We build small conveyors, feeders and mixers, and drive them from the side by chain.
We need a right-angle worm gear reducer with a DC motor as one bolt-on unit, so that our fitters stop matching loose motors and gearboxes.

1. Output: top speed 45 rpm, within 6 either way, adjustable downwards and reversible. At least 50 N m continuously.
2. Sprocket shaft: 22.225 mm diameter for a 4.76 mm square key, at least 50 mm long. Chain pull up to 1,800 N at the middle of that length.
3. Supply: our existing controller has two output wires, 0 to 90 V DC, and cuts off at 7.5 A. Supply and earth arrive through 1/2 in conduit (22.2 mm hole).
4. Motor and reducer must part at a NEMA 56C face, so that either can be replaced from stock: pilot 114.3 mm, four 3/8-16 screws on 149.2 mm, motor shaft 15.875 x 52 mm with a 4.76 mm key. The motor must come off with the oil still in.
5. Mounting: four M8 bolts, 114 mm apart along the motor and 105 mm across. Nothing else supports the unit.
6. Space: 550 mm long, 260 mm across (sprocket shaft included), 250 mm high.
7. Service: brushes are changed from outside, on the machine, without touching the wiring. Both shaft seals are changed from outside.
8. Surroundings: indoors, dry, air up to 40 °C. No finger may reach gears or live parts.
9. Volume: 3,000 a year. Mid-priced: buyers compare it with catalogue drives, but expect years of repair.
10. Our trade is machining iron castings and assembling small motors. We have no thread grinder, and no hob small enough for a worm wheel of this size.

# The design

**What the chain and the controller ask for**

A 1,750 rpm motor and a 40:1 reduction give 43.75 rpm. I take a 373 W motor: 373 W / 183 rad/s = 2.03 N m. Through 40:1 at an estimated 68% efficiency that makes 55 N m.

The controller lets 7.5 A through against about 5 A at full load, so starting torque can be half as high again, about 82 N m. Keys, thrust bearing and cap must stand that. I size the output shaft for 2,000 N of chain pull at the middle of its key.

**How large the gears must be**

One worm start and 40 teeth do the reduction in a single mesh. On 50.8 mm centres the wheel's pitch diameter is 80.4 mm and the worm's 21.2 mm. Worm thrust is 55 N m / 40.2 mm = 1,370 N, and about 2,050 N at the current limit.

Smaller centres would save iron. Tooth pressure is an estimated 365 MPa at 55 N m, against about 390 for bronze in polyglycol oil. It falls roughly with the centres to the power 1.5, so 45 mm centres give about 420 MPa even at the required 50 N m. They lose.

**Worm above the wheel**

The motor face is 165 mm across. With the worm below, its axis must stand at least 83 mm above the feet, which puts the sprocket at 134 mm. With the worm above, the output axis is at 71 mm, so a level chain pull tips the feet about half as hard. The wheel runs mostly in oil and lifts it to the mesh.

**Joining two shafts within 550 mm**

A coupling is the usual joint. The input seal ends 84 mm from the wheel's centre. Add a 40 mm worm stub and the motor's 52 mm shaft, and the motor face moves from 117 to 176 mm: 556 mm overall, too long.

Instead the worm shaft ends in a 28 mm quill with a keyed socket of 15.9 mm bore. The motor shaft enters it by about 40 mm, and the unit is 497 mm long. The socket slides, so little worm thrust reaches the motor.

Two bearings on the worm and two in the motor would put four in one line. The pilot has 0.07 mm of clearance but the socket only 0.025 mm, so the shafts would bend each other. The worm therefore has one bearing, a 6304 at the far end, trapped between a circlip and the worm cap. The motor shaft carries the other end. With the motor off, a 28.5 mm hole in the flange steadies the quill; the worm must not be run that way.

**Teeth without a grinder or a hob**

The worm is 31CrMoV9, turned, threaded and nitrided. Nitriding needs no quench, so the thread keeps its shape and only needs polishing. The wheel is CuSn12 bronze, turned with a throat that wraps the worm. Its teeth are milled to the worm's form and polished. At about 35 minutes a wheel, 3,000 wheels keep one machine busy for 1,750 hours a year. A special hob is the first investment to consider.

**Output shaft and chain pull**

Two 30205 taper roller bearings take tooth load and chain pull. The chain bends the 24 mm section outside the front bearing with 2,000 N x 57 mm = 114 N m, or 84 MPa. The moment still grows inside the bearing, whose press fit weakens the turning shaft, so fatigue there must be worked out before release. Peelable shims behind the back cup centre the wheel; those behind the front cup set 0.03 mm of end play. The front shims also allow for the thickness of the cover's gasket.

**Iron where the loads are**

Housing, output cover, worm cap and motor flange are sand-cast iron. This volume carries patterns and one core, and the process asks for draft, walls of 6 mm or so and stock on the seats. Most housing walls are 7 mm. The housing's 90 mm front bore passes the 86.4 mm wheel. Four ears form the feet, and four more on top have the same holes. Gaskets are cut on steel-rule dies.

**A motor for two wires**

Two wires leave none for a separate field supply, and a series motor races when unloaded. Permanent magnets avoid both. Two ferrite arcs, 13.4 mm thick, sit in a 122 mm steel tube, 0.75 mm from the armature. Tie rods pass through the gaps between them.

The armature has 18 coils of 23 turns. Its 828 conductors x 3.4 mWb x 29.2 rev/s give 82 V, which leaves 8 V for resistance and brushes. The laminations are stamped, and the tube is rolled and welded with its seam between the magnets. Both shields and the terminal box are die-cast aluminium, because their ports, bosses and cored lugs would cost much milling. A pin in a notch of the tube fixes the brushes to the field.

**Brushes and wires that stay apart**

The leads screw to the brass holders, not to the brushes. Each brush comes out under its own cover and keeper. Springs press with 2.7 N when new and 1.6 N after 11 mm of wear. The leads are tied to the brush plate and pass a grommet into the terminal box, on the side away from the sprocket. The conduit entry faces down.

**Bought parts**

Bearings, seals, circlips, shims, keys, commutator, brushes, terminal strip, plugs and screws are catalogue items. The bracket under the vent plug is not bought: it is laser cut from 2 mm steel, bent and painted.

**Order of assembly**

1. Fit the back shims, cup and bore circlip, then the complete wheel shaft, the cover and its seal.
2. Pass the worm with its bearing in from the cap end, 6.2 mm high over the wheel. Lower it into mesh and screw it home. Fit cap, flange and input seal.
3. Build the motor separately: drive shield, armature, tube with magnets, rear shield with brush gear, then terminal box and brushes.
4. Fit the drain plug, fill with 0.6 litre of oil, fit the other plugs, slide the motor in and bolt it on.

**Check against the brief**

- Speed: 43.75 rpm by calculation; to be tested on the first motor. Lower voltage slows it, and reversing the two wires reverses it.
- Torque: 55 N m, to be tested. It stays above 50 while efficiency exceeds 62%.
- Sprocket shaft: met, 22.225 mm and 56 mm long. Chain pull: sized for 2,000 N, but not shown until the shaft's fatigue is worked out.
- Supply: about 5 A, to be tested. Conduit: met, 22.25 mm hole, with an earth screw in the box.
- 56C face, motor off with oil in: met. The seal runs on the worm's quill and the socket is blind.
- Mounting: met, with 9 mm holes at 114 x 105 mm. An upward chain pull of 2,000 N, with its 55 N m of torque, puts about 1,720 N on the most loaded bolt, about a tenth of an M8's usual preload. At the two feet under the cover, bolts longer than M8 x 35 must enter from below.
- Space: met, 497 x 232 x 221 mm over screw heads, shaft and bracket.
- Brushes: met, but the lower cover has only 58 mm below it if the mounting plate runs on under the motor; cut the plate away there.
- Seals: met, both from outside. Drain the oil first: its level stands above the lower edge of both seals.
- Air at 40 °C: to be tested. About 120 W leaves the gear housing, and the winding is estimated at 130 °C, so its insulation is class F.
- Fingers: met. The largest openings are the M6 threads in the motor tube for an optional foot. The weep holes face sideways here, so they drain only if the motor is turned with its box on top.
- Shop limits: met, at the cost of the milling hours. Volume: not shown, as those hours nearly fill a one-shift year; a trial wheel must be timed. Price: not costed; to be compared with catalogue drives.

Weak spots: the worm bearing's life is an estimated 5,400 hours at full torque; the tooth pressure margin is thin; the worm bends an estimated 0.045 mm at the mesh. All three stay open: the buyer must give the yearly hours, which decide on a larger bearing, and a full tooth calculation with the worm bent must show whether the centres have to grow. The gears nearly lock at rest, but they are no brake.

design.py (build123d, millimetres) builds the pieces and their assembly, and ends with product, the parts list, where each made piece names the folder of its shop programs. Its other words: bodies: what moves as one, the first standing still; joins: how the copies of a body hold; joints: a tree, each at 0 in the pose drawn; couples: gears, screws, belts and cables; order: each copy with the way it comes from, and how far; show: about six seconds of the product at work; stands: false if it is held, hung or bolted down; mounted: what a wall, door or bench holds; in_place: wound, tied or threaded where it sits; yearly: how many are made in a year; spec: the ratings, loads, sizes and flows of such a product; lead: screwed in along its way; harnesses: wires and cables with their ends, holds and runs, cut to length; fills: oil, gas, sand, potting or vacuum in a vessel, not drawn. Part 1 of 2:

FILE: design.py
"""Worm reducer, 40:1 on 2 in centres, with a 1/2 hp 90 V permanent-magnet DC motor."""
import math

from build123d import *


DRAFT = 2
SLOPE = math.tan(math.radians(DRAFT))
SLIP, LIGHT, SNUG = 0.07, 0.025, 0.012  # off a spigot; tight in a hub; tight at a bearing ring
LEAD_IN, BLIND_LEAD_IN, EDGE, RAMP_ANGLE = 1, 1.5, 0.4, 20  # at a bore's mouth; at one that is entered unseen; at a shaft's step
UNC, PIPE = 9.525, 13.157  # 3/8-16 and R1/4
PITCH = {2.5: 0.45, 3: 0.5, 4: 0.7, 6: 1, UNC: 1.588, PIPE: 1.337}
TAP_DRILL = {2.5: 2.05, 3: 2.5, 4: 3.3, 6: 5, UNC: 8, PIPE: 11.8}
CLEAR = {3: 3.4, 4: 4.5, 6: 6.6, UNC: 10.5, PIPE: 13.5}

# Gears: a right-handed worm of one start
CENTRES, MODULE, TEETH, PRESSURE, LEAD_ANGLE, BACKLASH = 50.8, 2, 40, 20, 5.4, 0.2
LEAD = math.pi * MODULE / math.cos(math.radians(LEAD_ANGLE))
WHEEL_D = TEETH * LEAD / math.pi
WORM_D = 2 * CENTRES - WHEEL_D
WORM_TIP, WORM_ROOT, WORM_L = WORM_D + 2 * MODULE, WORM_D - 2.5 * MODULE, 32
WHEEL_W, WHEEL_HUB_D, WHEEL_HUB_L, WHEEL_BORE = 16, 46, 32, 28
WHEEL_KEY, WHEEL_KEY_SEAT, WHEEL_KEY_TOP = (25, 8, 7), 10, 17.3  # DIN 6885 A; floors from the axis
INCH_KEY = (35, 4.76, 4.76)  # ANSI B17.1, 3/16 in square

# Housing
AXIS_Z, HEIGHT, HALF_X, HALF_Y, WALL = 71, 174, 68, 38, 7
WORM_Z = AXIS_Z + CENTRES
BAND_X, BAND_Y = 22, 39  # flat band that carries the plugs
EAR_X, EAR_Y, EAR_T, EAR_R = 44, 63.5, 13.5, 9
FOOT_PITCH, FOOT_HOLE = (114, 105), 9
COVER_FACE, COVER_BOSS, COVER_BORE, COVER_PCD = 45, 123, 90, 106
BACK_BOSS_D, BACK_BOSS_Y, CUP_Y, CUP_RELIEF = 68, 55, 46, (45, 2)
CAP_FACE, FLANGE_FACE, END_D, END_BORE, END_PCD = -75, 69, 84, 52, 66
CASE_TAP, SCREW_BOSS = 12, (7.5, 6.5, 5)  # bosses keep the cover's screws out of the oil
CHAMBER_X = 50  # the worm's room
VENT_AT, FILL_Z = (42, -5), 155
LEVEL_Z, DRAIN_Z = 115, 19
GASKET_T, GASKET_SET, WORM_PLAY, OUTPUT_PLAY = 0.5, 0.42, 0.1, 0.03

# Cover, cap and motor flange, from their gasket faces
COVER_D, COVER_T, COVER_H, COVER_NOSE, COVER_RIB = 121, 8, 20, 42, 33
COVER_HUB_D, COVER_HUB_L, SPIGOT_L = 64, 13, 4.5
SPOT, COVER_SPOT_D, FLANGE_SPOT_D = 1.5, 13, 18
CAP_T = 6.5
CAP_SPIGOT, CAP_RECESS, CAP_FLOOR = 3.5, 44, 1
FLANGE_D, FLANGE_L, FLANGE_T, NECK_L, BELL_D, FLANGE_RIB, FLANGE_RIB_D = 165, 48, 11, 8, 125, 38, 156
BELL_FLOOR, BELL_FLOOR_D, BELL_MOUTH, FLANGE_SEAL, FLANGE_HOLE = 15, 79, 108, 7.5, 28.5  # the hole steadies the worm while the motor is off
PILOT_D, PILOT_H, C_PCD, INPUT_D, INPUT_L = 114.3, 3.5, 149.2, 15.875, 52  # NEMA 56C
MOTOR_X = FLANGE_FACE + GASKET_SET + FLANGE_L

# Bearings and seals: bore, outside, width, and the inner ring's outside
B6304, B6203, B30205 = (20, 52, 15, 30.2), (17, 40, 12, 24.4), (25, 52, 16.25)
OUTPUT_SEAL, INPUT_SEAL = (24, 35, 7), (28, 40, 7)
CUP_BORE, THRUST_X = B30205[1] - SNUG, CAP_FACE - GASKET_SET + CAP_SPIGOT + WORM_PLAY
CLIP_X = THRUST_X + B6304[2]
SHAFT_CLIP, BORE_CLIP = (19, 1.3, 1.2), (55, 2.15, 2)  # DIN 471, 472: groove, its width, ring
SHIMS = (45, 51, 0.5)  # a gauged pack behind each cup: the back one centres the wheel, the front one sets the end play

# Shafts: where each starts, each diameter and where it ends, and the height of the ramp at a place
OUTPUT_D, OUTPUT_END, OUTPUT_SHOULDER, OUTPUT_KEY_AT, TRACK_D, COLLAR_D = 22.225, 125, 69, 103, OUTPUT_SEAL[0], 34
CENTRE_HOLE = 3
CONE_Y = CUP_Y - B30205[2]
OUTPUT_STEPS = (1 - CUP_Y, [(25 + SNUG, -CONE_Y), (COLLAR_D, -WHEEL_HUB_L / 2), (WHEEL_BORE + LIGHT, WHEEL_HUB_L / 2 - 0.5),
                            (25 + SNUG, CUP_Y), (TRACK_D, OUTPUT_SHOULDER), (OUTPUT_D, OUTPUT_END)], {OUTPUT_SHOULDER: (TRACK_D - OUTPUT_D) / 2})
# The worm has one bearing; the motor's shaft carries its quill
QUILL_D, QUILL_END, SOCKET_D, SOCKET_L, SOCKET_KEY_L, SOCKET_RELIEF, RUN_OUT_D, RUN_OUT_END = INPUT_SEAL[0], 106, 15.9, 46, 39, (21, 3), 16, 26
WORM_STEPS = (THRUST_X - 3.5, [(20 + SNUG, CLIP_X), (QUILL_D, -RUN_OUT_END), (RUN_OUT_D, -WORM_L / 2), (WORM_TIP, WORM_L / 2),
                               (RUN_OUT_D, RUN_OUT_END), (QUILL_D, QUILL_END)], {RUN_OUT_END: (QUILL_D - RUN_OUT_D) / 2, QUILL_END: 1.5})

# Motor, along its axis from the C-face
MOTOR_D, TUBE_T, TUBE_AT, TUBE_L, REGISTER_D, REGISTER_L = 122, 6, 25, 211, 116, 6
INDEX_PIN, INDEX_AT, INDEX_NOTCH = (3, 6), -2.5, (3.2, 4.5)  # a pin in a notch of the tube sets the brushes to the field
BASE_HOLES, BASE_ANGLE = (41.5, 105), 14  # for the removable foot, along the tube; its screws enter 5 at most
FACE_D, FACE_T, LUG_W, LUG_R, LUG_H, WEEP_D, WEEP_AT = 165, 5, 20, 9.5, 15, 4, 17
SHIELD_ID, SHIELD_T, HUB_D, HUB_RELIEF, SHAFT_HOLE = 111, 4, 48, 33, 18
REAR_AT, REAR_L, REAR_TAPER, REAR_RIM, REAR_NOTCH, REAR_WEEP_D, REAR_WEEP_AT = TUBE_AT + TUBE_L, 44, 0.8, 3.5, 26, 3, 6
PORT, PORT_Y, PORT_WALL = (39, 62), 59, 4.5  # brush ports
LAND_W, LAND_H, LAND_ANGLE = 15, 1, 152
LID_T, LID_R, LID_INSET, LID_TAP, RUBBER_T, RUBBER_SET = 1.2, 5, 5.5, 8.5, 1, 0.85
TIE_R, TIE_ANGLE, TIE_L, TIE_AT, TIE_BOSS, TIE_TAP = 47, 135, 282, 6, 18, 13.5
BOX, BOX_AT, BOX_TOP = (52, 70), 234, 102
BOX_WALL, BOX_FLOOR, BOX_FLOOR_T, BOX_SCREWS, LEAD_AT, LEAD_HOLE, GROMMET = 3, 66, 2.5, [(-15, -12.5), (15, 12.5)], 9, 16.5, (11, 6.5, 6)
PAD, PAD_T, PAD_SET = (41, 37), 3, 2  # the foam gasket under the box
STRIP_AT, STRIP_PAD = (-2, -4), 1  # the terminal strip's free side faces the conduit entry
EARTH_AT, EARTH_D, EARTH_H, CONDUIT_D, CONDUIT_AT = (-12.5, 10.5), 9, 4, 22.25, 84
EARTH_WASHER = (4.3, 8, 0.5)  # DIN 6797 A: its teeth bite through the paint
LUG_WASHER = (4.3, 9, 0.8)  # ISO 7089: it clamps the installer's earth lug on the toothed washer

# Armature and field
FRONT_BEARING, REAR_BEARING, WAVE_H = 2, 262, 1.9
CORE_AT, CORE_L, CORE_D, CORE_BORE, AIR_GAP = 107, 95, 82.5, 22.225, 0.75
SLOTS, SLOT_IN, SLOT_OUT, SLOT_MOUTH, TOOTH_W, WEDGE_W, WEDGE_T = 18, 21.5, 38.5, 2.5, 4, 8.5, 1
END_TURNS, CREEPAGE, COIL_TURNS, VOLTS, AMPS = 30, 3, 23, 90, 5
SLEEVE = (22.5, 24.5, END_TURNS)  # insulates the end turns from the shaft
COMM_AT, COMM_L, COMM_D, COMM_BORE, COMM_HUB, RISER_D = CORE_AT + CORE_L + END_TURNS, 27, 38, 22, 29, 48
LEAD_THROW = 180 - TIE_ANGLE  # from a coil to its bars, as from a pole to its brush
MAGNET_L, MAGNET_ARC, MAGNET_SEAT, GLUE = 112, 130, 111, 0.1
MAGNET_AT = CORE_AT + (CORE_L - MAGNET_L) / 2  # against the end of their bored seat
MOTOR_KEY_AT, INPUT_END = -31, -4.5
MOTOR_STEPS = (-INPUT_L, [(INPUT_D, INPUT_END), (17 + SNUG, FRONT_BEARING + B6203[2]), (25, CORE_AT - END_TURNS), (CORE_BORE + LIGHT, COMM_AT),
                          (COMM_BORE + LIGHT, REAR_BEARING), (17 + SNUG, REAR_BEARING + B6203[2])],
               {INPUT_END: (17 - INPUT_D) / 2, COMM_AT: (CORE_BORE - COMM_BORE) / 2})

# Brush gear
BRUSH, BRUSH_L, BRUSH_CAP_T, NIP = (7, 11, 17), 27.6, 0.6, 0.1  # the cap stands proud of its holder, so the keeper clamps it
SPRING_WIRE, SPRING_D, SPRING_TURNS, SPRING_FREE = 0.4, 6, 12, 37  # 0.1 N/mm: 2.7 N on a new brush, 1.6 N on a worn one
BRUSH_R = math.sqrt(COMM_D**2 - BRUSH[0] ** 2) / 2 + BRUSH_L
HOLDER, HOLDER_SLOT, HOLDER_PITCH, HOLDER_SCREW_AT, BRUSH_PLAY = (20, 15, 25.5), 9, 14, 14, 0.1
KEEPER, KEEPER_TAP = (22, 12, 1), 6
TAG, TAG_BARREL, TAG_L, TAG_ANGLE = (3.2, 5.7, 0.75), (1.7, 3.3, 4.8), 9, 35  # a lead's ring terminal
TAG_WASHER = (3.1, 6.2, 0.8)  # DIN 127 B
PLATE_D, PLATE_HOLE, PLATE_T, POST_AT, POST_PITCH = 85, 52, 3, 25, 72
BRUSH_AT = REAR_AT + POST_AT - PLATE_T - HOLDER[1] / 2

# Armature leads
WIRE, WIRE_D = "AWG16 XLPE 600 V", 3.1  # UL 3321, 150 C; no silicone, whose vapour wears the brushes of a closed motor
STRAP_AT, STRAP_PITCH = 31, 7  # a cable tie through two holes of the brush plate, from the tag screw along the lead
TO_STRAP, TO_PAIR, TO_GROMMET, TO_FORK, TO_POLE = 29, 29, 7, 28, 50  # free lengths from the brush on, with slack to wire the strip outside its box
GROMMET_NOSE = (9.5, 5.5)  # lines the hole in the terminal box's floor
PAIR_AT, FORK_AT = (LEAD_AT, 0, 51), (13, -2, 85)  # the sleeve's ends, in the terminal box's coordinates
NETS = [("A1", "red", -1, (5, -21, 85)), ("A2", "black", 1, (14, -20, 85))]  # with colour, pole, and where its loop is led

# Terminal strip
STRIP_POLES = 2  # poles
STRIP_PITCH = 8  # pitch
STRIP_L = 15  # length
STRIP_W = 16.5  # width, along the wires
STRIP_H = 13  # height
STRIP_HOLE = 2.7  # fixing hole between poles
STRIP_TUBE = 4.4  # brass tube diameter
STRIP_TUBE_L = 12.5  # brass tube length
STRIP_BORE = 2.8  # wire hole
STRIP_SCREW = 2.5  # clamp screw thread
STRIP_HEAD = 4.0  # clamp screw's head, slotted, held in its shaft
STRIP_SY = 4.2  # screws from the middle, along the wires
STRIP_SEAT, STRIP_WIRE_Z = STRIP_TUBE + 2, STRIP_TUBE / 2 + 1.2

# Bracket; its tab lies under the vent plug
BRACKET_T, BRACKET_R, BRACKET_RISE, BRACKET_L, BRACKET_FRONT, BRACKET_BACK = 2, 1.5, 43, 58, 36, 24
BRACKET_HOLE_AT, BRACKET_TURN = 13, 10
BRACKET_TAB = [(-13, 0), (13, 0), (13, 26, 10), (-13, 26, 10)]
BRACKET_WING = [(3, 0), (40, 0), (48, 11), (8, 20), (-2, 16)]
BRACKET_LIP = [(-BRACKET_L, 0), (-3, 0), (-3, 6), (-BRACKET_L, 6)]

UP, DOWN = (Align.CENTER, Align.CENTER, Align.MIN), (Align.CENTER, Align.CENTER, Align.MAX)
CUT, FLIP = Mode.SUBTRACT, Rot(180, 0, 0)


def polar(r, angle):
    return r * math.cos(math.radians(angle)), r * math.sin(math.radians(angle))


def bolt_circle(d, count=4, start=45):
    return [polar(d / 2, start + 360 * k / count) for k in range(count)]


def lid_screws(size):
    return [(s * (size[0] / 2 - LID_INSET), s * (size[1] / 2 - LID_INSET)) for s in (-1, 1)]


def key_seat(d):
    """From the axis to the floor of a shaft's inch keyway, which is half the key deep at its sides."""
    return (math.sqrt(d**2 - INCH_KEY[1] ** 2) - INCH_KEY[2]) / 2


def outline(*corners):
    """A polygon; a third number rounds that corner."""
    with BuildSketch() as flat:
        Polygon(*[c[:2] for c in corners], align=None)
        for x, y, r in (c for c in corners if len(c) == 3):
            fillet(flat.vertices().sort_by_distance((x, y, 0))[0], r)
    return flat.sketch


def turn(*corners, mode=Mode.ADD):
    """Revolves a section of (radius, z) corners about z."""
    return revolve(Plane.XZ * outline(*corners), Axis.Z, mode=mode)


def drill(places, d, depth):
    with Locations(*places):
        Cylinder(d / 2, depth, align=DOWN, mode=CUT)


def tap(places, d, depth):
    """Blind threads, drilled three pitches deeper."""
    drill(places, d, depth)
    drill(places, TAP_DRILL[d], depth + 3 * PITCH[d])


def on(plane, points):
    return [plane.location * Pos(*p) for p in points]


def lead_in(places, d, size=LEAD_IN):
    with Locations(*places):
        Cone(d / 2, d / 2 + size, size, align=DOWN, mode=CUT)


def level(z):
    return Plane.XY.offset(z)


def shaft_section(start, steps, ramps, stock=None):
    """The outline of a stepped shaft with its centre holes and lead-ins; stock stands on the steps that it numbers."""
    corners = [(0, start + CENTRE_HOLE), (CENTRE_HOLE / math.sqrt(3), start)]
    for k, (d, end) in enumerate(steps):
        r = d / 2 + (stock or {}).get(k, 0)
        for z, way, beyond in ((start, 1, steps[:k][::-1]), (end, -1, steps[k + 1:])):
            foot = d / 2 - ramps.get(z, EDGE)
            ramp = [(foot, z), (r, z + way * (r - foot) / math.tan(math.radians(RAMP_ANGLE)))]
            proud = all(d > other for other, _ in (beyond[:1] if z in ramps else beyond))
            corners += ramp[::way] if proud else [(r, z)]
        start = end
    return [*dict.fromkeys((round(r, 4), z) for r, z in corners), (CENTRE_HOLE / math.sqrt(3), start), (0, start - CENTRE_HOLE)]


def key_place(seat, z):
    return Plane((seat, 0, z), x_dir=(0, 0, 1), z_dir=(1, 0, 0))


def keyway(key, seat, z):
    with BuildSketch(key_place(seat, z)) as slot:
        SlotOverall(*key[:2])
    extrude(slot.sketch, key[2], mode=CUT)


def make_ring(bore, outside, width):
    with BuildPart() as ring:
        Cylinder(outside / 2, width, align=UP)
        Hole(bore / 2)
    return ring.part


# Faces that other pieces sit on, each in the coordinates of its own piece
COVER_SEAT = Plane((0, -COVER_FACE, AXIS_Z), (1, 0, 0), (0, -1, 0))
CAP_SEAT = Plane((CAP_FACE, 0, WORM_Z), (0, -1, 0), (-1, 0, 0))
FLANGE_SEAT = Plane((FLANGE_FACE, 0, WORM_Z), (0, 1, 0), (1, 0, 0))
PLUG_SEATS = [Plane((0, s * BAND_Y, z), (1, 0, 0), (0, s, 0)) for s, z in ((-1, FILL_Z), (1, LEVEL_Z), (1, DRAIN_Z))]
PORT_SEATS = [Plane((0, s * PORT_Y, PORT[0] / 2), (0, 0, 1), (0, s, 0)) for s in (1, -1)]
CONDUIT_SEAT = Plane((0, BOX[1] / 2 - (BOX_TOP - CONDUIT_AT) * SLOPE, CONDUIT_AT), (1, 0, 0), (0, 1, 0))
EARTH_SEAT, BOX_SCREW_SEATS = Pos(*EARTH_AT, BOX_FLOOR + EARTH_H), on(level(BOX_FLOOR), BOX_SCREWS)
STRIP_FOOT = Pos(*STRIP_AT, BOX_FLOOR + STRIP_PAD)
TIES = bolt_circle(2 * TIE_R, 2, TIE_ANGLE)
POSTS = bolt_circle(POST_PITCH, 2, 0)
KEEPER_SCREWS = bolt_circle(HOLDER_PITCH, 2, 0)
HOLDER_SCREWS = [(x, s * (BRUSH_R - NIP - HOLDER_SCREW_AT)) for s in (1, -1) for x, _ in KEEPER_SCREWS]
TAG_SEATS = [Pos(x, y) * FLIP * Rot(0, 0, math.copysign(TAG_ANGLE, y)) for x, y in HOLDER_SCREWS if x > 0]
STRAP_HOLES = [tuple((seat * Pos(STRAP_AT, s * STRAP_PITCH / 2)).position)[:2] for seat in TAG_SEATS for s in (-1, 1)]


def radial(angle, z):
    """A place on the motor's skin, looking outward."""
    return Rot(0, 0, angle) * Pos(MOTOR_D / 2, 0, z) * Rot(0, 90, 0)


BASE_SEATS = [radial(180 + s * BASE_ANGLE, z) for s in (-1, 1) for z in BASE_HOLES]
BOX_SEAT, REAR_BOX_SEAT, FRAME_EARTH = (Pos(0, -y) * radial(0, BOX_AT + x - z) for (x, y), z in zip([*BOX_SCREWS, EARTH_AT], (TUBE_AT, REAR_AT, TUBE_AT)))
WEEP_SEAT, REAR_WEEP_SEAT = radial(180 - BASE_ANGLE, WEEP_AT) * Pos(0, 0, 0.3), radial(180, REAR_WEEP_AT)
LEAD_SEAT, INDEX_SEAT = radial(0, BOX_AT + LEAD_AT - REAR_AT), radial(0, INDEX_AT)
PORT_SCREWS = [p for seat in PORT_SEATS for p in on(seat, lid_screws(PORT))]


def housing_outside(stock=0):
    """The box with its eight ears and four bosses; stock stands on its top, feet and cover face."""
    root = EAR_T + (EAR_Y - HALF_Y) * SLOPE
    with BuildPart() as body:
        with BuildSketch(Plane.YZ):
            add(outline((0, -1.5 * stock), (EAR_Y + 5, -stock), (EAR_Y + 5, EAR_T), (HALF_Y - WALL, root, 14), (HALF_Y - WALL, HEIGHT - root, 20),
                        (EAR_Y + 5, HEIGHT - EAR_T), (EAR_Y + 5, HEIGHT + stock), (0, HEIGHT + 1.5 * stock)))
            mirror(about=Plane.YZ)
        extrude(amount=HALF_X + 5, both=True)
        with BuildSketch(level(HEIGHT / 2)):
            add(outline((0, 0), (HALF_X, 0), (HALF_X - 1.2, EAR_Y, EAR_R), (EAR_X, EAR_Y, EAR_R), (BAND_X, BAND_Y), (0, BAND_Y)))
            mirror(about=Plane.YZ)
            mirror(about=Plane.XZ)
        extrude(amount=HEIGHT, both=True, mode=Mode.INTERSECT)
        with BuildSketch():
            add(outline((0, 0), (HALF_X + 0.5, 0), (HALF_X - 0.3, HALF_Y, WALL), (BAND_X + 2, HALF_Y), (BAND_X, BAND_Y), (0, BAND_Y)))
            mirror(about=Plane.YZ)
            mirror(about=Plane.XZ)
        extrude(amount=HEIGHT)
        with Locations(COVER_SEAT.offset(stock)):
            Cone(COVER_BOSS / 2 + 0.3, COVER_BOSS / 2, WALL + stock, align=DOWN)
        with BuildSketch(level(AXIS_Z)):
            add(outline((0, 0), (BACK_BOSS_D / 2 + 3, 0), (BACK_BOSS_D / 2, BACK_BOSS_Y, 4), (0, BACK_BOSS_Y)))
        revolve(axis=Axis((0, 0, AXIS_Z), (0, 1, 0)))
        with BuildSketch(level(WORM_Z)):  # the worm's bosses swell out of the side walls
            add(outline((CAP_FACE, 0), (FLANGE_FACE, 0), (FLANGE_FACE, END_D / 2),
                        (HALF_X - WALL, END_D / 2, 30), (BAND_X, HALF_Y - 2), (-BAND_X, HALF_Y - 2),
                        (WALL - HALF_X, END_D / 2, 30), (CAP_FACE, END_D / 2)))
        revolve(axis=Axis((0, 0, WORM_Z), (1, 0, 0)))
    return body.part


def housing_room():
    """The sump round the wheel and the narrower chamber of the worm."""
    wide, floor, roof = HALF_X - WALL, WALL + 2, HEIGHT - WALL
    with BuildPart() as room:
        with BuildSketch(Plane.XZ):
            add(outline((0, floor), (wide, floor, 12), (wide, AXIS_Z, 10), (CHAMBER_X, AXIS_Z + 12, 10), (CHAMBER_X, roof, 5), (0, roof)))
            mirror(about=Plane.YZ)
        extrude(amount=HALF_Y - WALL, both=True)
        fillet(room.faces().filter_by(Axis.Y).edges(), 3)
        with Locations(*on(COVER_SEAT.offset(HALF_Y - WALL - COVER_FACE).reverse(), bolt_circle(COVER_PCD))):
            Cone(*SCREW_BOSS, align=UP, mode=CUT)
    return room.part


CUP_MOUTH, CUP_FLOOR = COVER_FACE + HALF_Y - WALL, COVER_FACE + CUP_Y + SHIMS[2]


def make_housing():
    with BuildPart() as housing:
        add(housing_outside())
        add(housing_room(), mode=CUT)
        drill([COVER_SEAT], COVER_BORE, COVER_FACE)
        drill([COVER_SEAT], CUP_BORE, CUP_FLOOR)
        drill([COVER_SEAT], CUP_RELIEF[0], CUP_FLOOR + CUP_RELIEF[1])
        lead_in([COVER_SEAT.offset(-CUP_MOUTH)], CUP_BORE, BLIND_LEAD_IN)
        drill([CAP_SEAT], END_BORE, FLANGE_FACE - CAP_FACE)
        lead_in([CAP_SEAT], END_BORE)
        drill([FLANGE_SEAT.offset(CLIP_X + BORE_CLIP[2] - FLANGE_FACE)], *BORE_CLIP[:2])
        for seat, circle in ((COVER_SEAT, COVER_PCD), (CAP_SEAT, END_PCD), (FLANGE_SEAT, END_PCD)):
            tap(on(seat, bolt_circle(circle)), 6, CASE_TAP)
        drill([*PLUG_SEATS, Pos(*VENT_AT, HEIGHT)], PIPE, 2 * WALL)
        for z in (2 * EAR_T, HEIGHT):
            drill(on(level(z), [p.position for p in GridLocations(*FOOT_PITCH, 2, 2)]), FOOT_HOLE, 2 * EAR_T)
    return housing.part


def pockets(rib, root, bell=None):
    """The four hollows between a cross of broad ribs, from z = 0 up."""
    with BuildPart() as pocket:
        with BuildSketch(), Locations((rib / 2, rib / 2)):
            RectangleRounded(FLANGE_D / 2, FLANGE_D / 2, root, align=Align.MIN)
        extrude(amount=FLANGE_L - FLANGE_T, taper=-2 * DRAFT)
        if bell:
            turn(*bell, mode=CUT)
        mouth = pocket.faces().sort_by(Axis.Z)[-1]
        fillet([e for e in pocket.edges() if e not in mouth.edges()], 2)
    return [Rot(0, 0, a) * pocket.part for a in range(0, 360, 90)]


def cover_outside():
    r = COVER_D / 2
    with BuildPart() as cover:
        turn((0, 0), (r, 0), (r, COVER_T), (r - 1, COVER_T), (COVER_NOSE / 2, COVER_H), (0, COVER_H))
        with Locations((0, 0, COVER_T)):
            add(pockets(COVER_RIB, 12), mode=CUT)
    return cover.part


COVER_SPIGOT = [(COVER_HUB_D / 2, -COVER_HUB_L), (COVER_HUB_D / 2, -SPIGOT_L), ((COVER_BORE - SLIP) / 2, -SPIGOT_L), ((COVER_BORE - SLIP) / 2, 0)]
CUP_SEAT = CUP_Y + OUTPUT_PLAY + SHIMS[2] - COVER_FACE - GASKET_SET
COVER_BORES = [(CUP_BORE / 2 + LEAD_IN, -COVER_HUB_L), (CUP_BORE / 2, LEAD_IN - COVER_HUB_L), (CUP_BORE / 2, CUP_SEAT), (CUP_RELIEF[0] / 2, CUP_SEAT),
               (CUP_RELIEF[0] / 2, CUP_SEAT + CUP_RELIEF[1]), (OUTPUT_SEAL[1] / 2, CUP_SEAT + CUP_RELIEF[1])]
SEAL_MOUTH = [(OUTPUT_SEAL[1] / 2, COVER_H - LEAD_IN), (OUTPUT_SEAL[1] / 2 + 0.3, COVER_H)]  # the seal is pressed in flush from outside


def make_output_cover():
    with BuildPart() as cover:
        add(cover_outside())
        turn((0, -COVER_HUB_L), *COVER_SPIGOT, (0, 0))
        turn((0, -COVER_HUB_L), *COVER_BORES, *SEAL_MOUTH, (0, COVER_H), mode=CUT)
        screws = on(level(COVER_T), bolt_circle(COVER_PCD))
        drill(screws, CLEAR[6], COVER_T)
        drill(screws, COVER_SPOT_D, SPOT)
    return cover.part


def make_worm_cap():
    with BuildPart() as cap:
        Cylinder(END_D / 2, CAP_T, align=UP)
        chamfer(cap.edges().sort_by(Axis.Z)[-1], 1)
        Cylinder((END_BORE - SLIP) / 2, CAP_SPIGOT, align=DOWN)  # takes the worm's thrust from the bearing's outer ring
        drill([level(CAP_FLOOR)], CAP_RECESS, CAP_FLOOR + CAP_SPIGOT)
        drill(on(level(CAP_T), bolt_circle(END_PCD)), CLEAR[6], CAP_T)
    return cap.part


def flange_outside():
    back, r = FLANGE_L - FLANGE_T, FLANGE_D / 2
    with BuildPart() as bell:
        turn((0, 0), (END_D / 2, 0), (END_D / 2 + 0.5, NECK_L, 3), (FLANGE_RIB_D / 2, back, 3), (r, back), (r, FLANGE_L), (0, FLANGE_L))
        with Locations(level(back).reverse()):
            add(pockets(FLANGE_RIB, 5, [(0, 0), (BELL_D / 2, 0), (END_D / 2 + 2, back - NECK_L, 5), (END_D / 2 + 1, back), (0, back)]), mode=CUT)
    return bell.part


RECESS_AT = FLANGE_L - PILOT_H - 1
FLANGE_BORES = [(PILOT_D / 2, FLANGE_L), (PILOT_D / 2, RECESS_AT), (BELL_MOUTH / 2, RECESS_AT), (BELL_MOUTH / 2, FLANGE_L - FLANGE_T),
                (BELL_FLOOR_D / 2, BELL_FLOOR), (INPUT_SEAL[1] / 2 + 0.3, BELL_FLOOR), (INPUT_SEAL[1] / 2, BELL_FLOOR - LEAD_IN),
                (INPUT_SEAL[1] / 2, FLANGE_SEAL), (FLANGE_HOLE / 2, FLANGE_SEAL), (FLANGE_HOLE / 2, -SPIGOT_L)]


def make_motor_flange():
    with BuildPart() as flange:
        add(flange_outside())
        Cylinder((END_BORE - SLIP) / 2, SPIGOT_L, align=DOWN)
        turn((0, FLANGE_L), *FLANGE_BORES, (0, -SPIGOT_L), mode=CUT)
        drill(on(level(BELL_FLOOR), bolt_circle(END_PCD)), CLEAR[6], BELL_FLOOR)
        drill(on(level(FLANGE_L), bolt_circle(C_PCD)), CLEAR[UNC], FLANGE_T)
        drill(on(level(FLANGE_L - FLANGE_T + SPOT), bolt_circle(C_PCD)), FLANGE_SPOT_D, SPOT)
    return flange.part


def make_gasket(outside, spigot, circle):
    with BuildPart() as gasket:
        add(make_ring(spigot + 0.5, outside, GASKET_T))
        drill(on(level(GASKET_T), bolt_circle(circle)), CLEAR[6], GASKET_T)
    return gasket.part


def make_cover_gasket():
    return make_gasket(COVER_D, COVER_BORE, COVER_PCD)


def make_end_gasket():
    return make_gasket(END_D, END_BORE, END_PCD)


def worm_gap(d):
    """The width of the worm's groove at a diameter."""
    return LEAD / 2 + (d - WORM_D) * math.tan(math.radians(PRESSURE))


THREAD_TURNS = math.ceil(WORM_L / 2 / LEAD)  # each way from the middle
SOCKET_KEY_TOP = key_seat(INPUT_D) + INCH_KEY[2] + 0.15


def make_worm_shaft():
    # With no thread grinder, the flanks are nitrided, which needs no quench, and polished to Ra 0.4
    with BuildPart() as groove:
        with BuildLine():
            Helix(LEAD, LEAD, WORM_D / 2)
        with BuildSketch(Plane.XZ):
            Polygon(*[(d / 2, s * worm_gap(d) / 2) for d, s in ((WORM_ROOT, -1), (WORM_TIP + 1, -1), (WORM_TIP + 1, 1), (WORM_ROOT, 1))], align=None)
        sweep(is_frenet=True)
    with BuildPart() as shaft:
        turn(*shaft_section(*WORM_STEPS))
        for k in range(-THREAD_TURNS, THREAD_TURNS):
            add(Pos(0, 0, k * LEAD) * groove.part, mode=CUT)
        add(Pos(0, 0, THRUST_X - SHAFT_CLIP[2]) * make_ring(SHAFT_CLIP[0], QUILL_D, SHAFT_CLIP[1]), mode=CUT)
        drill([Pos(0, 0, QUILL_END)], SOCKET_D, SOCKET_L)
        lead_in([Pos(0, 0, QUILL_END)], SOCKET_D, BLIND_LEAD_IN)
        drill([Pos(0, 0, QUILL_END - SOCKET_KEY_L)], *SOCKET_RELIEF)  # the keyway runs out here
        with Locations((SOCKET_KEY_TOP / 2, 0, QUILL_END)):
            Box(SOCKET_KEY_TOP, INCH_KEY[1] + SLIP, SOCKET_KEY_L, align=DOWN, mode=CUT)
    return shaft.part


WHEEL_SIDE = [(WHEEL_HUB_D / 2, WHEEL_HUB_L / 2), (WHEEL_HUB_D / 2 + 2, WHEEL_W / 2), (WHEEL_D / 2 + 1.5 * MODULE, WHEEL_W / 2)]
THROAT_R, GAP_R = WORM_D / 2 - MODULE, WORM_D / 2 + 1.33 * MODULE


def gap_section(z):
    """What the worm's thread sweeps out of the wheel as the two roll together, z from the wheel's middle; the root is round."""
    r = WHEEL_D / 2
    root, tip = (CENTRES - math.sqrt(reach**2 - z**2) for reach in (GAP_R, WORM_TIP / 2))

    def thread(x, side):
        return LEAD * math.atan2(z, CENTRES - x) / math.tau + side * (LEAD - worm_gap(2 * math.hypot(z, CENTRES - x)) + BACKLASH) / 2

    def contact(x, side):
        y = (r - x) * 0.001 / (thread(x + 0.001, side) - thread(x, side))  # where the flank's normal meets the pitch point
        return math.hypot(x, y), math.degrees(math.atan2(y, x) - (y - thread(x, side)) / r)

    def flank(side):
        return [polar(*contact(tip + (r + 1.4 * MODULE - tip) * k / 4, side)) for k in range(5)]

    with BuildSketch(level(z)) as gap:
        with BuildLine():
            a, b = Spline(*flank(-1)), Spline(*flank(1))
            ThreePointArc(a @ 0, polar(root, math.degrees(thread(root, 0) / r)), b @ 0)
            Line(a @ 1, b @ 1)
        make_face()
    return gap.sketch


def tooth_gap():
    with BuildPart() as gap:
        loft([gap_section(k * (WHEEL_W + 1) / 6) for k in range(-3, 4)])
    return gap.part


def make_worm_wheel():
    # The shop's hob is too large for the throat, so the teeth are milled to the worm's form and polished
    half = [(0, WHEEL_HUB_L / 2), *WHEEL_SIDE]
    with BuildPart() as wheel:
        turn(*half, *[(x, -z) for x, z in reversed(half)])
        Torus(CENTRES, THROAT_R, mode=CUT)
        Hole(WHEEL_BORE / 2)
        lead_in([level(WHEEL_HUB_L / 2), level(-WHEEL_HUB_L / 2).reverse()], WHEEL_BORE)
        with Locations((WHEEL_KEY_TOP / 2, 0)):
            Box(WHEEL_KEY_TOP, WHEEL_KEY[1], WHEEL_HUB_L, mode=CUT)
        with PolarLocations(0, TEETH, 180 / TEETH):
            add(tooth_gap(), mode=CUT)
    return wheel.part


def make_output_shaft():
    with BuildPart() as shaft:
        turn(*shaft_section(*OUTPUT_STEPS))
        keyway(WHEEL_KEY, WHEEL_KEY_SEAT, 0)
        keyway(INCH_KEY, key_seat(OUTPUT_D), OUTPUT_KEY_AT)  # on the underside
    return shaft.part


SPACER = (25.1, COLLAR_D, CONE_Y - WHEEL_HUB_L / 2)


def make_spacer():
    return make_ring(*SPACER)


def folded(edge, angle):
    """Where a flap of the bracket starts, beyond the bend at an edge of its web."""
    hinge = BRACKET_T + BRACKET_R
    return edge * Pos(0, 0, hinge) * Rot(angle, 0, 0) * Pos(0, 0, -hinge)


BRACKET_FLAPS = [(Rot(0, 0, 90), BRACKET_RISE, BRACKET_TAB), (Pos(0, -BRACKET_FRONT) * Rot(0, 0, 180), 90, BRACKET_LIP),
                 (Pos(0, BRACKET_BACK), 90, BRACKET_WING)]
BRACKET_EYE = folded(*BRACKET_FLAPS[0][:2]) * Pos(0, BRACKET_HOLE_AT)


def make_bracket():
    with BuildPart() as bracket:
        with Locations((0, -BRACKET_FRONT)):
            Box(BRACKET_L, BRACKET_FRONT + BRACKET_BACK, BRACKET_T, align=Align.MIN)
        for edge, angle, flap in BRACKET_FLAPS:
            (x0, _), (x1, _) = flap[:2]
            root = edge * Plane.XZ.location * outline((x0, 0), (x1, 0), (x1, BRACKET_T), (x0, BRACKET_T))
            revolve(root, Axis.X.located(edge * Pos(0, 0, BRACKET_T + BRACKET_R)), angle)
            extrude(folded(edge, angle) * outline(*flap), BRACKET_T)
        drill([BRACKET_EYE * Pos(0, 0, BRACKET_T)], CLEAR[PIPE], BRACKET_T)
    return bracket.part


def make_frame_tube():
    with BuildPart() as tube:
        add(make_ring(MOTOR_D - 2 * TUBE_T, MOTOR_D, TUBE_L))
        drill([level(REGISTER_L + 0.5), level(TUBE_L)], REGISTER_D, REGISTER_L + 0.5)
        drill([level(TUBE_L)], MAGNET_SEAT, REAR_AT - MAGNET_AT)
        with Locations((MOTOR_D / 2, 0, TUBE_L)):
            Box(2 * TUBE_T, *INDEX_NOTCH, align=DOWN, mode=CUT)
        drill(BASE_SEATS, 6, 2 * TUBE_T)
        drill([BOX_SEAT, FRAME_EARTH], 4, 2 * TUBE_T)
    return tube.part


MAGNET_IN, MAGNET_OUT = CORE_D / 2 + AIR_GAP, MAGNET_SEAT / 2 - GLUE


def make_magnet(stock=0):
    with BuildPart() as magnet:
        with BuildSketch(Plane.XZ.rotated((0, 0, -MAGNET_ARC / 2))), Locations((MAGNET_IN - stock, 0)):
            Rectangle(MAGNET_OUT - MAGNET_IN + 2 * stock, MAGNET_L, align=Align.MIN)
        revolve(axis=Axis.Z, revolution_arc=MAGNET_ARC)
    return magnet.part


def tie_bosses():
    """Ribs lead the pull of the tie rods into a shield's wall."""
    with BuildSketch() as plan, PolarLocations(TIE_R, 2, TIE_ANGLE):
        Circle(6.5)
        Rectangle(MOTOR_D / 2 - TIE_R - 3, 4.5, align=(Align.MIN, Align.CENTER))
    return plan.sketch


DRIVE_HUB, REAR_HUB = FRONT_BEARING + B6203[2] + LEAD_IN, REAR_BEARING - REAR_AT


def drive_shield_casting():
    r, inner, floor, top = MOTOR_D / 2, SHIELD_ID / 2, SHIELD_T - PILOT_H, TUBE_AT + REGISTER_L
    pilot, spigot = (PILOT_D - SLIP) / 2, (REGISTER_D - SLIP) / 2
    with BuildPart() as shield:
        turn((0, -PILOT_H), (pilot, -PILOT_H), (pilot, 0), (FACE_D / 2, 0), (FACE_D / 2, FACE_T), (r + 0.5, FACE_T, 1.5),
             (r, TUBE_AT), (spigot, TUBE_AT), (spigot, top), (inner, top), (inner - 1, floor + 5), (inner - 5, floor),
             (HUB_D / 2 + 0.7, floor, 2), (HUB_D / 2, DRIVE_HUB), (0, DRIVE_HUB))
        with BuildSketch(level(FACE_T)), PolarLocations(FACE_D / 2 - 0.2, 4, 45):
            add(outline((-24, -LUG_W / 2), (0, -LUG_W / 2, LUG_R), (0, LUG_W / 2, LUG_R), (-24, LUG_W / 2)))
        extrude(amount=LUG_H - FACE_T, taper=DRAFT)
        with BuildSketch(level(FACE_T)), PolarLocations(r - 1.5, 4, 45):  # low lands run on from the lugs
            Rectangle(3 + 2 * LAND_H, LAND_W)
        extrude(amount=TUBE_AT - FACE_T - 1, taper=DRAFT / 2)
        with BuildSketch(), PolarLocations(r + 3, 4, 45):  # cores out the lugs
            RectangleRounded(8, LUG_W - 7, 2)
        extrude(amount=LUG_H - SHIELD_T, taper=2 * DRAFT, mode=CUT)
        extrude(level(floor) * tie_bosses(), TIE_BOSS - floor, taper=DRAFT / 2)
    return shield.part


def make_drive_shield():
    with BuildPart() as shield:
        add(drive_shield_casting())
        for d, floor in ((B6203[1], FRONT_BEARING), (HUB_RELIEF, FRONT_BEARING - 1), (SHAFT_HOLE, -PILOT_H)):
            drill([level(TUBE_AT)], d, TUBE_AT - floor)
        lead_in([level(DRIVE_HUB)], B6203[1])
        drill(on(level(LUG_H), bolt_circle(C_PCD)), UNC, LUG_H)
        tap(on(level(TIE_BOSS), TIES), 6, TIE_TAP)
        drill([WEEP_SEAT], WEEP_D, 9)
    return shield.part


def port_window(size, wall):
    """The opening under a lid, with a boss left in two corners."""
    with BuildSketch() as window:
        Rectangle(size[0] - 2 * wall, size[1] - 2 * wall)
        with Locations(*[(s * size[0] / 2, s * size[1] / 2) for s in (-1, 1)]):
            Rectangle(4 * LID_INSET, 4 * LID_INSET, mode=CUT)
        fillet(window.vertices(), 2.5)
    return window.sketch


def brush_ports():
    return [Solid.extrude_taper((seat * port_window(PORT, PORT_WALL)).face(), -22 * seat.z_dir, DRAFT) for seat in PORT_SEATS]


def rear_shield_casting():
    r, inner, spigot, face = MOTOR_D / 2, SHIELD_ID / 2, (REGISTER_D - SLIP) / 2, REAR_L - REAR_RIM
    floor = face - SHIELD_T
    with BuildPart() as shield:
        turn((0, -REGISTER_L), (spigot, -REGISTER_L), (spigot, 0), (r, 0), (r - REAR_TAPER, REAR_L, 1.5), (inner + 1, REAR_L), (inner, face),
             (HUB_D / 2 + 1, face), (HUB_D / 2, REAR_L), (0, REAR_L))
        with BuildSketch(level(REAR_L)), Locations((-r, 0)):
            Rectangle(20, REAR_NOTCH)  # the gap in the rim
        extrude(amount=-REAR_RIM, taper=10, mode=CUT)
        with BuildSketch(level(face)), Locations(*TIES):
            Circle(8)
        extrude(amount=REAR_RIM, taper=10)
        with BuildSketch(), PolarLocations(r - 2, 1, LAND_ANGLE):
            Rectangle(4 + 2 * LAND_H, LAND_W)
        extrude(amount=REAR_L - 1.5, taper=DRAFT / 2)
        Box(2 * MOTOR_D, 2 * PORT_Y, 3 * REAR_L, mode=Mode.INTERSECT)
        with BuildSketch(Plane.XZ):
            add(outline((-PORT[1] / 2 - 0.7, 0), (PORT[1] / 2 + 0.7, 0), (PORT[1] / 2, PORT[0], LID_R), (-PORT[1] / 2, PORT[0], LID_R)))
        extrude(amount=PORT_Y, both=True)
        turn((0, -REGISTER_L), (inner, -REGISTER_L), (inner - 1.2, floor, 2), (HUB_D / 2 + 0.6, floor, 2), (HUB_D / 2, REAR_HUB), (0, REAR_HUB), mode=CUT)
        add(brush_ports(), mode=CUT)
        with BuildSketch(level(floor)), Locations(*POSTS):
            Circle(5)
        extrude(amount=POST_AT - floor, taper=2 * DRAFT)
        extrude(level(floor) * tie_bosses(), REAR_HUB - floor, taper=DRAFT / 2)
    return shield.part


WAVE_SEAT = REAR_BEARING + B6203[2] + WAVE_H - REAR_AT
REAR_HOLES = [(LEAD_SEAT, GROMMET[0]), (REAR_WEEP_SEAT, REAR_WEEP_D), (INDEX_SEAT, INDEX_PIN[0])]


def make_rear_shield():
    with BuildPart() as shield:
        add(rear_shield_casting())
        drill([level(WAVE_SEAT)], B6203[1], WAVE_SEAT)
        lead_in([level(REAR_HUB).reverse()], B6203[1], BLIND_LEAD_IN)
        drill(on(level(REAR_L), TIES), CLEAR[6], REAR_L)
        tap(on(level(POST_AT).reverse(), POSTS), 4, LID_TAP)
        tap(PORT_SCREWS, 4, LID_TAP)
        for seat, d in (*REAR_HOLES, (REAR_BOX_SEAT, 4)):
            drill([seat], d, 9)
    return shield.part


def make_motor_shaft():
    with BuildPart() as shaft:
        turn(*shaft_section(*MOTOR_STEPS))
        keyway(INCH_KEY, key_seat(INPUT_D), MOTOR_KEY_AT)
    return shaft.part


def slots(outer):
    """The armature's slots out to a radius, between teeth of even width."""
    half = math.pi / SLOTS
    with BuildSketch() as pattern, PolarLocations(0, SLOTS):
        Polygon(*[(r, s * (r * math.tan(half) - TOOTH_W / 2 / math.cos(half))) for r, s in ((SLOT_IN, -1), (outer, -1), (outer, 1), (SLOT_IN, 1))], align=None)
    return pattern.sketch


def make_armature_core():
    with BuildPart() as core:
        add(make_ring(CORE_BORE, CORE_D, CORE_L))
        with BuildSketch():
            add(slots(SLOT_OUT))
            with PolarLocations(SLOT_OUT, SLOTS):
                Rectangle(8, SLOT_MOUTH)
        extrude(amount=CORE_L, mode=CUT)
    return core.part


def make_shaft_sleeve():
    return make_ring(*SLEEVE)


def make_winding():
    # Lap wound, a coil to each bar, with class F enamel and varnish; drawn as one solid
    inner, outer = SLEEVE[1] / 2, SLOT_OUT - WEDGE_T - 0.5
    with BuildPart() as winding:
        extrude(slots(SLOT_OUT - WEDGE_T), CORE_L)
        for z, way in ((0, CREEPAGE - END_TURNS), (CORE_L, END_TURNS)):
            turn((inner, z), (outer, z), (outer, z + 0.6 * way, 10), (RISER_D / 2, z + way), (inner, z + way))
    return winding.part


def make_slot_wedge():
    with BuildPart() as wedge:
        Box(WEDGE_W, CORE_L, WEDGE_T, align=UP)
    return wedge.part


def make_brush_plate():
    with BuildPart() as plate:
        add(make_ring(PLATE_HOLE, PLATE_D, PLATE_T))
        drill(on(level(PLATE_T), POSTS), CLEAR[4], PLATE_T)
        drill(on(level(PLATE_T), HOLDER_SCREWS + STRAP_HOLES), CLEAR[3], PLATE_T)
    return plate.part


HOLDER_SEATS = on(Plane.XZ.offset(HOLDER[1] / 2), [(x, -HOLDER_SCREW_AT) for x, _ in KEEPER_SCREWS])


def make_brush_holder():
    with BuildPart() as holder:
        Box(*HOLDER, align=DOWN)
        Box(BRUSH[0] + BRUSH_PLAY, BRUSH[1] + BRUSH_PLAY, HOLDER[2], align=DOWN, mode=CUT)
        Box(HOLDER_SLOT, HOLDER[1], BRUSH_CAP_T - NIP, align=DOWN, mode=CUT)
        tap(KEEPER_SCREWS, 3, KEEPER_TAP)
        drill(HOLDER_SEATS, 3, HOLDER[1])
    return holder.part


def make_brush_keeper():
    with BuildPart() as keeper:
        with BuildSketch():
            RectangleRounded(*KEEPER[:2], 2)
            with Locations(*KEEPER_SCREWS):
                Circle(CLEAR[3] / 2, mode=CUT)
        extrude(amount=KEEPER[2])
    return keeper.part


def make_lid(size, thickness, rim=None):
    with BuildPart() as lid:
        with BuildSketch():
            RectangleRounded(*size, LID_R)
            with Locations(*lid_screws(size)):
                Circle(CLEAR[4] / 2, mode=CUT)
            if rim:
                add(port_window(size, rim), mode=CUT)
        extrude(amount=thickness)
    return lid.part


def make_brush_cover():
    return make_lid(PORT, LID_T)


def make_brush_gasket():
    return make_lid(PORT, RUBBER_T, PORT_WALL)


def make_box_lid():
    return make_lid(BOX, LID_T)


def make_box_gasket():
    return make_lid(BOX, RUBBER_T, BOX_WALL + 1)


PAD_R = (MOTOR_D + PAD_SET - PAD_T) / 2
PAD_ARC = math.degrees(PAD[1] / (PAD_R + PAD_T / 2))
PAD_HOLES = [((LEAD_AT, 0), LEAD_HOLE), (EARTH_AT, EARTH_D + 1), *((p, 5) for p in BOX_SCREWS)]


def make_base_gasket():
    """Cut flat, it lies round the motor."""
    with BuildPart() as gasket:
        with BuildSketch(Plane.XZ.rotated((-PAD_ARC / 2, 0, 0))), Locations((0, PAD_R + PAD_T / 2)):
            Rectangle(PAD[0], PAD_T)
        revolve(axis=Axis.X, revolution_arc=PAD_ARC)
        for (x, y), d in PAD_HOLES:
            drill([Rot(-PAD_ARC * y / PAD[1], 0, 0) * Pos(x, 0, BOX_FLOOR)], d, 3 * PAD_T)
    return gasket.part


def saddle(r):
    """A round of radius r over the tube, which follows the rear shield's taper."""
    joint = REAR_AT - BOX_AT
    with BuildPart() as skin:
        revolve(outline((-BOX[0], 0), (joint + REAR_L, 0), (joint + REAR_L, r - REAR_TAPER), (joint, r), (-BOX[0], r)), Axis.X)
    return skin.part


def box_casting():
    under = level(BOX_FLOOR - BOX_FLOOR_T)
    with BuildPart() as seat:  # presses the base gasket; its foot bears under the earth screw
        with BuildSketch(under):
            Rectangle(BOX[0] - 2 * BOX_WALL, PAD[1])
        extrude(amount=-5, taper=DRAFT)
        add(saddle(MOTOR_D / 2 + PAD_SET), mode=CUT)
        with BuildSketch(under), Locations(EARTH_AT):
            Circle(EARTH_D / 2)
        extrude(amount=-5, taper=DRAFT)
    with BuildPart() as box:
        with BuildSketch(level(BOX_TOP)):
            RectangleRounded(*BOX, LID_R)
        extrude(amount=MOTOR_D / 2 - 12 - BOX_TOP, taper=DRAFT)
        extrude(level(BOX_TOP) * port_window(BOX, BOX_WALL), BOX_FLOOR - BOX_TOP, taper=DRAFT, mode=CUT)
        fillet(box.faces().filter_by(Axis.Z).sort_by(Axis.Z)[1].edges(), 1)
        with BuildSketch(level(BOX_FLOOR)):
            with Locations(EARTH_AT):
                Circle(EARTH_D / 2)
            with Locations(Pos(*STRIP_AT) * Pos(-STRIP_L / 2 - 1.3, 0)):
                Rectangle(2, 10)  # keeps the terminal strip from turning
        extrude(amount=EARTH_H, taper=DRAFT)
        with BuildSketch(level(BOX_FLOOR)):  # the strip's pad keeps its screw out of the base gasket
            with Locations(STRIP_AT):
                Rectangle(STRIP_L + 2, STRIP_W)
            with Locations((LEAD_AT, 0)):
                Circle(LEAD_HOLE / 2 + 1, mode=CUT)
        extrude(amount=STRIP_PAD, taper=DRAFT)
        with BuildSketch(level(BOX_TOP - LID_TAP - 4.5)), Locations(*[(s * BOX[0] / 2, s * BOX[1] / 2) for s in (-1, 1)]):
            RectangleRounded(14, 14, 1.5)  # cores out the corners under the screw bosses
        extrude(amount=-40, taper=-DRAFT, mode=CUT)
        extrude(under * port_window(BOX, BOX_WALL + 2), -16, taper=-DRAFT, mode=CUT)  # leaves a skirt that sits on the motor
        add(seat.part)
        add(saddle(MOTOR_D / 2), mode=CUT)
    return box.part


def make_terminal_box():
    with BuildPart() as box:
        add(box_casting())
        drill([*BOX_SCREW_SEATS, EARTH_SEAT], CLEAR[4], 12)  # the earth screw threads into the frame tube
        drill([Pos(LEAD_AT, 0, BOX_FLOOR)], LEAD_HOLE, 10)
        drill([STRIP_FOOT], 2.5, 10)
        tap(on(level(BOX_TOP), lid_screws(BOX)), 4, LID_TAP)
        drill([CONDUIT_SEAT.offset(1)], CONDUIT_D, 3 * BOX_WALL)  # for 1/2 in conduit
    return box.part


# Bought parts

def make_hex_bolt(d, length, flats, head):
    with BuildPart() as bolt:
        with BuildSketch():
            RegularPolygon(flats / 2, 6, major_radius=False)
        extrude(amount=head)
        Cone(flats / 2 + 1.7 * head, flats / 2 - 0.1, head, align=UP, mode=Mode.INTERSECT)
        Cylinder(d / 2, length, align=DOWN)
    return bolt.part


def make_cap_screw():
    with BuildPart() as screw:
        Cylinder(5, 6, align=UP)
        Cylinder(3, 25, align=DOWN)
        with BuildSketch(level(6)):
            RegularPolygon(2.5, 6, major_radius=False)
        extrude(amount=-3.3, mode=CUT)
    return screw.part


def make_pan_screw(d, length):
    across, high = {2.5: (5, 2.1), 3: (5.6, 2.4), 4: (8, 3.1)}[d]
    with BuildPart() as screw:
        turn((0, -length), (d / 2, -length), (d / 2, 0), (across / 2, 0), (across / 2, high, high / 2), (0, high))
        with BuildSketch(level(high)):
            Rectangle(d, d / 5)
            Rectangle(d / 5, d)
        extrude(amount=-high / 2, mode=CUT)
    return screw.part


def make_tie_rod():
    with BuildPart() as rod:
        Cylinder(3, TIE_L, align=DOWN)
    return rod.part

def make_dome_nut():
    with BuildPart() as nut:
        with BuildSketch():
            RegularPolygon(5, 6, major_radius=False)
        extrude(amount=4.8)
        turn((0, 0), (4.75, 0), (4.75, 12, 4.5), (0, 12))
        drill([level(7.2)], 6, 7.2)
    return nut.part


def make_oil_plug():
    with BuildPart() as plug:
        Cylinder(PIPE / 2, 10, align=DOWN)  # tapers 1:16
        chamfer(plug.edges().filter_by(GeomType.CIRCLE), 0.8)
        with BuildSketch():
            RegularPolygon(3.5, 6, major_radius=False)
        extrude(amount=-5, mode=CUT)
    return plug.part


def make_vent_plug():
    with BuildPart() as plug:
        add(make_hex_bolt(PIPE, 10, 19, 6))
        drill([level(4)], 3, 14)
        drill([Plane.XZ.shift_origin((0, 0, 3))], 2, 10)
    return plug.part


def make_key(length, width, height):
    with BuildPart() as key:
        with BuildSketch():
            SlotOverall(length, width)
        extrude(amount=height)
        chamfer(key.faces().filter_by(Axis.Z).edges(), 0.3)
    return key.part


def make_ball_bearing(bore, outside, width, race):
    ball = (outside - bore) / 7
    with BuildPart() as inner:
        add(make_ring(bore, race, width))
        with Locations((0, 0, width / 2)):
            Torus(race / 2 + 0.75 * ball, ball + 0.03, mode=CUT)
    with BuildPart() as outer:  # with its row of balls as one ring
        add(make_ring(race + 0.1, outside, width))
        with Locations((0, 0, width / 2)):
            Torus(race / 2 + 0.75 * ball, ball)
        drill([level(0.3), level(width)], outside + bore - race, 0.3)
    return inner.part, outer.part


def make_bearing_cup():
    with BuildPart() as cup:
        turn((20.5, 0), (B30205[1] / 2, 0, 1), (B30205[1] / 2, 13), (23.7, 13))
    return cup.part


def make_bearing_cone():
    bore, back = B30205[0] / 2, B30205[2]
    with BuildPart() as cone:  # ring, rollers and cage as one
        turn((bore, 1.25), (17, 1.25), (20.97, 2), (23.43, 12), (19.2, 14), (19.2, back), (bore, back, 1))
    return cone.part


def make_seal(shaft, outside, w):
    r, rim = shaft / 2, outside / 2
    with BuildPart() as seal:  # the lip faces the oil at +z
        turn((r + 1.5, 0), (rim, 0, 0.5), (rim, w, 0.5), (rim - 2, w), (rim - 2, 2), (r + 2.2, 2), (r + 2.6, w - 0.5), (r + 1.5, w - 0.5), (r, 5), (r + 1.4, 2))
    return seal.part


def make_circlip(groove, thickness, wide, gap):
    """A ring that thins toward its lugs; wide is negative for one in a bore."""
    r = groove / 2
    with BuildPart() as clip:
        with BuildSketch():
            circles = sorted([(r, 0), (r + 0.8 * wide, 0.2 * wide)], reverse=True)
            for (radius, shift), mode in zip(circles, (Mode.ADD, CUT)):
                with Locations((0, shift)):
                    Circle(radius, mode=mode)
            Rectangle(gap, groove, align=(Align.CENTER, Align.MAX), mode=CUT)
            with Locations(*[polar(r + 0.72 * wide, s * 18 - 90) for s in (-1, 1)]):
                Circle(0.7 * abs(wide))
                Circle(0.3 * abs(wide), mode=CUT)
        extrude(amount=thickness)
    return clip.part


def make_wave_washer():
    wave = (WAVE_H - 0.5) / 2  # 3.55 high when free
    rims = [Edge.make_spline([(*polar(d / 2, a), wave + polar(wave, 3 * a)[0]) for a in range(0, 360, 10)], periodic=True) for d in (33.2, 39.6)]
    with BuildPart() as washer:
        extrude(Face.make_surface_from_curves(*rims), amount=0.5, dir=(0, 0, 1))
    return washer.part


def make_commutator_bars():
    with BuildPart() as bars:
        add([make_ring(COMM_HUB, COMM_D, COMM_L), make_ring(COMM_HUB, RISER_D, 4)])
        with PolarLocations(COMM_D / 2, SLOTS):
            Box(COMM_D / 2, 0.8, COMM_L, align=UP, mode=CUT)
    return bars.part


def make_brush():
    with BuildPart() as carbon:
        with Locations((0, 0, -BRUSH_L)):
            Box(*BRUSH, align=UP)
        with Locations((0, 0, -BRUSH_R)):
            Cylinder(COMM_D / 2, 2 * BRUSH[1], rotation=(90, 0, 0), mode=CUT)
    return carbon.part


def make_brush_spring():
    rise = BRUSH_L - BRUSH[2] - BRUSH_CAP_T - SPRING_WIRE
    with BuildPart() as spring:
        with BuildLine():
            coil = Helix(rise / SPRING_TURNS, rise, SPRING_D / 2, center=(0, 0, BRUSH[2] - BRUSH_L + SPRING_WIRE / 2))
        with BuildSketch(Plane(coil @ 0, z_dir=coil % 0)):
            Circle(SPRING_WIRE / 2)
        sweep(is_frenet=True)
    return spring.part


def make_brush_cap():
    with BuildPart() as cap:
        Box(BRUSH[0] + 1.5, BRUSH[1] + 1.5, BRUSH_CAP_T, align=DOWN)
        Cylinder(0.8, BRUSH_L - BRUSH[2], align=DOWN)  # the slack copper rope to the carbon
    return cap.part


def make_grommet(hole, bore, grip):
    r = hole / 2
    with BuildPart() as grommet:
        turn((bore / 2, 2), (r + 2, 2, 0.8), (r + 2, 0), (r, 0), (r, -grip), (r + 2, -grip), (r + 2, -grip - 2, 0.8), (bore / 2, -grip - 2))
    return grommet.part


def make_sleeved_grommet():
    with BuildPart() as grommet:
        add(make_grommet(*GROMMET))
        add(make_ring(GROMMET[1], *GROMMET_NOSE))
    return grommet.part


def make_lock_washer(bore, outside, thickness):
    with BuildPart() as washer:
        add(make_ring(bore, outside, thickness))
        Box(outside, 0.6, thickness, align=Align.MIN, mode=CUT)
    return washer.part


def make_toothed_washer(bore, outside, thickness):
    with BuildPart() as washer:  # drawn pressed flat
        add(make_ring(bore, outside, thickness))
        with PolarLocations(outside / 2, 8):
            Box(2, 1.2, thickness, align=UP, mode=CUT)
    return washer.part
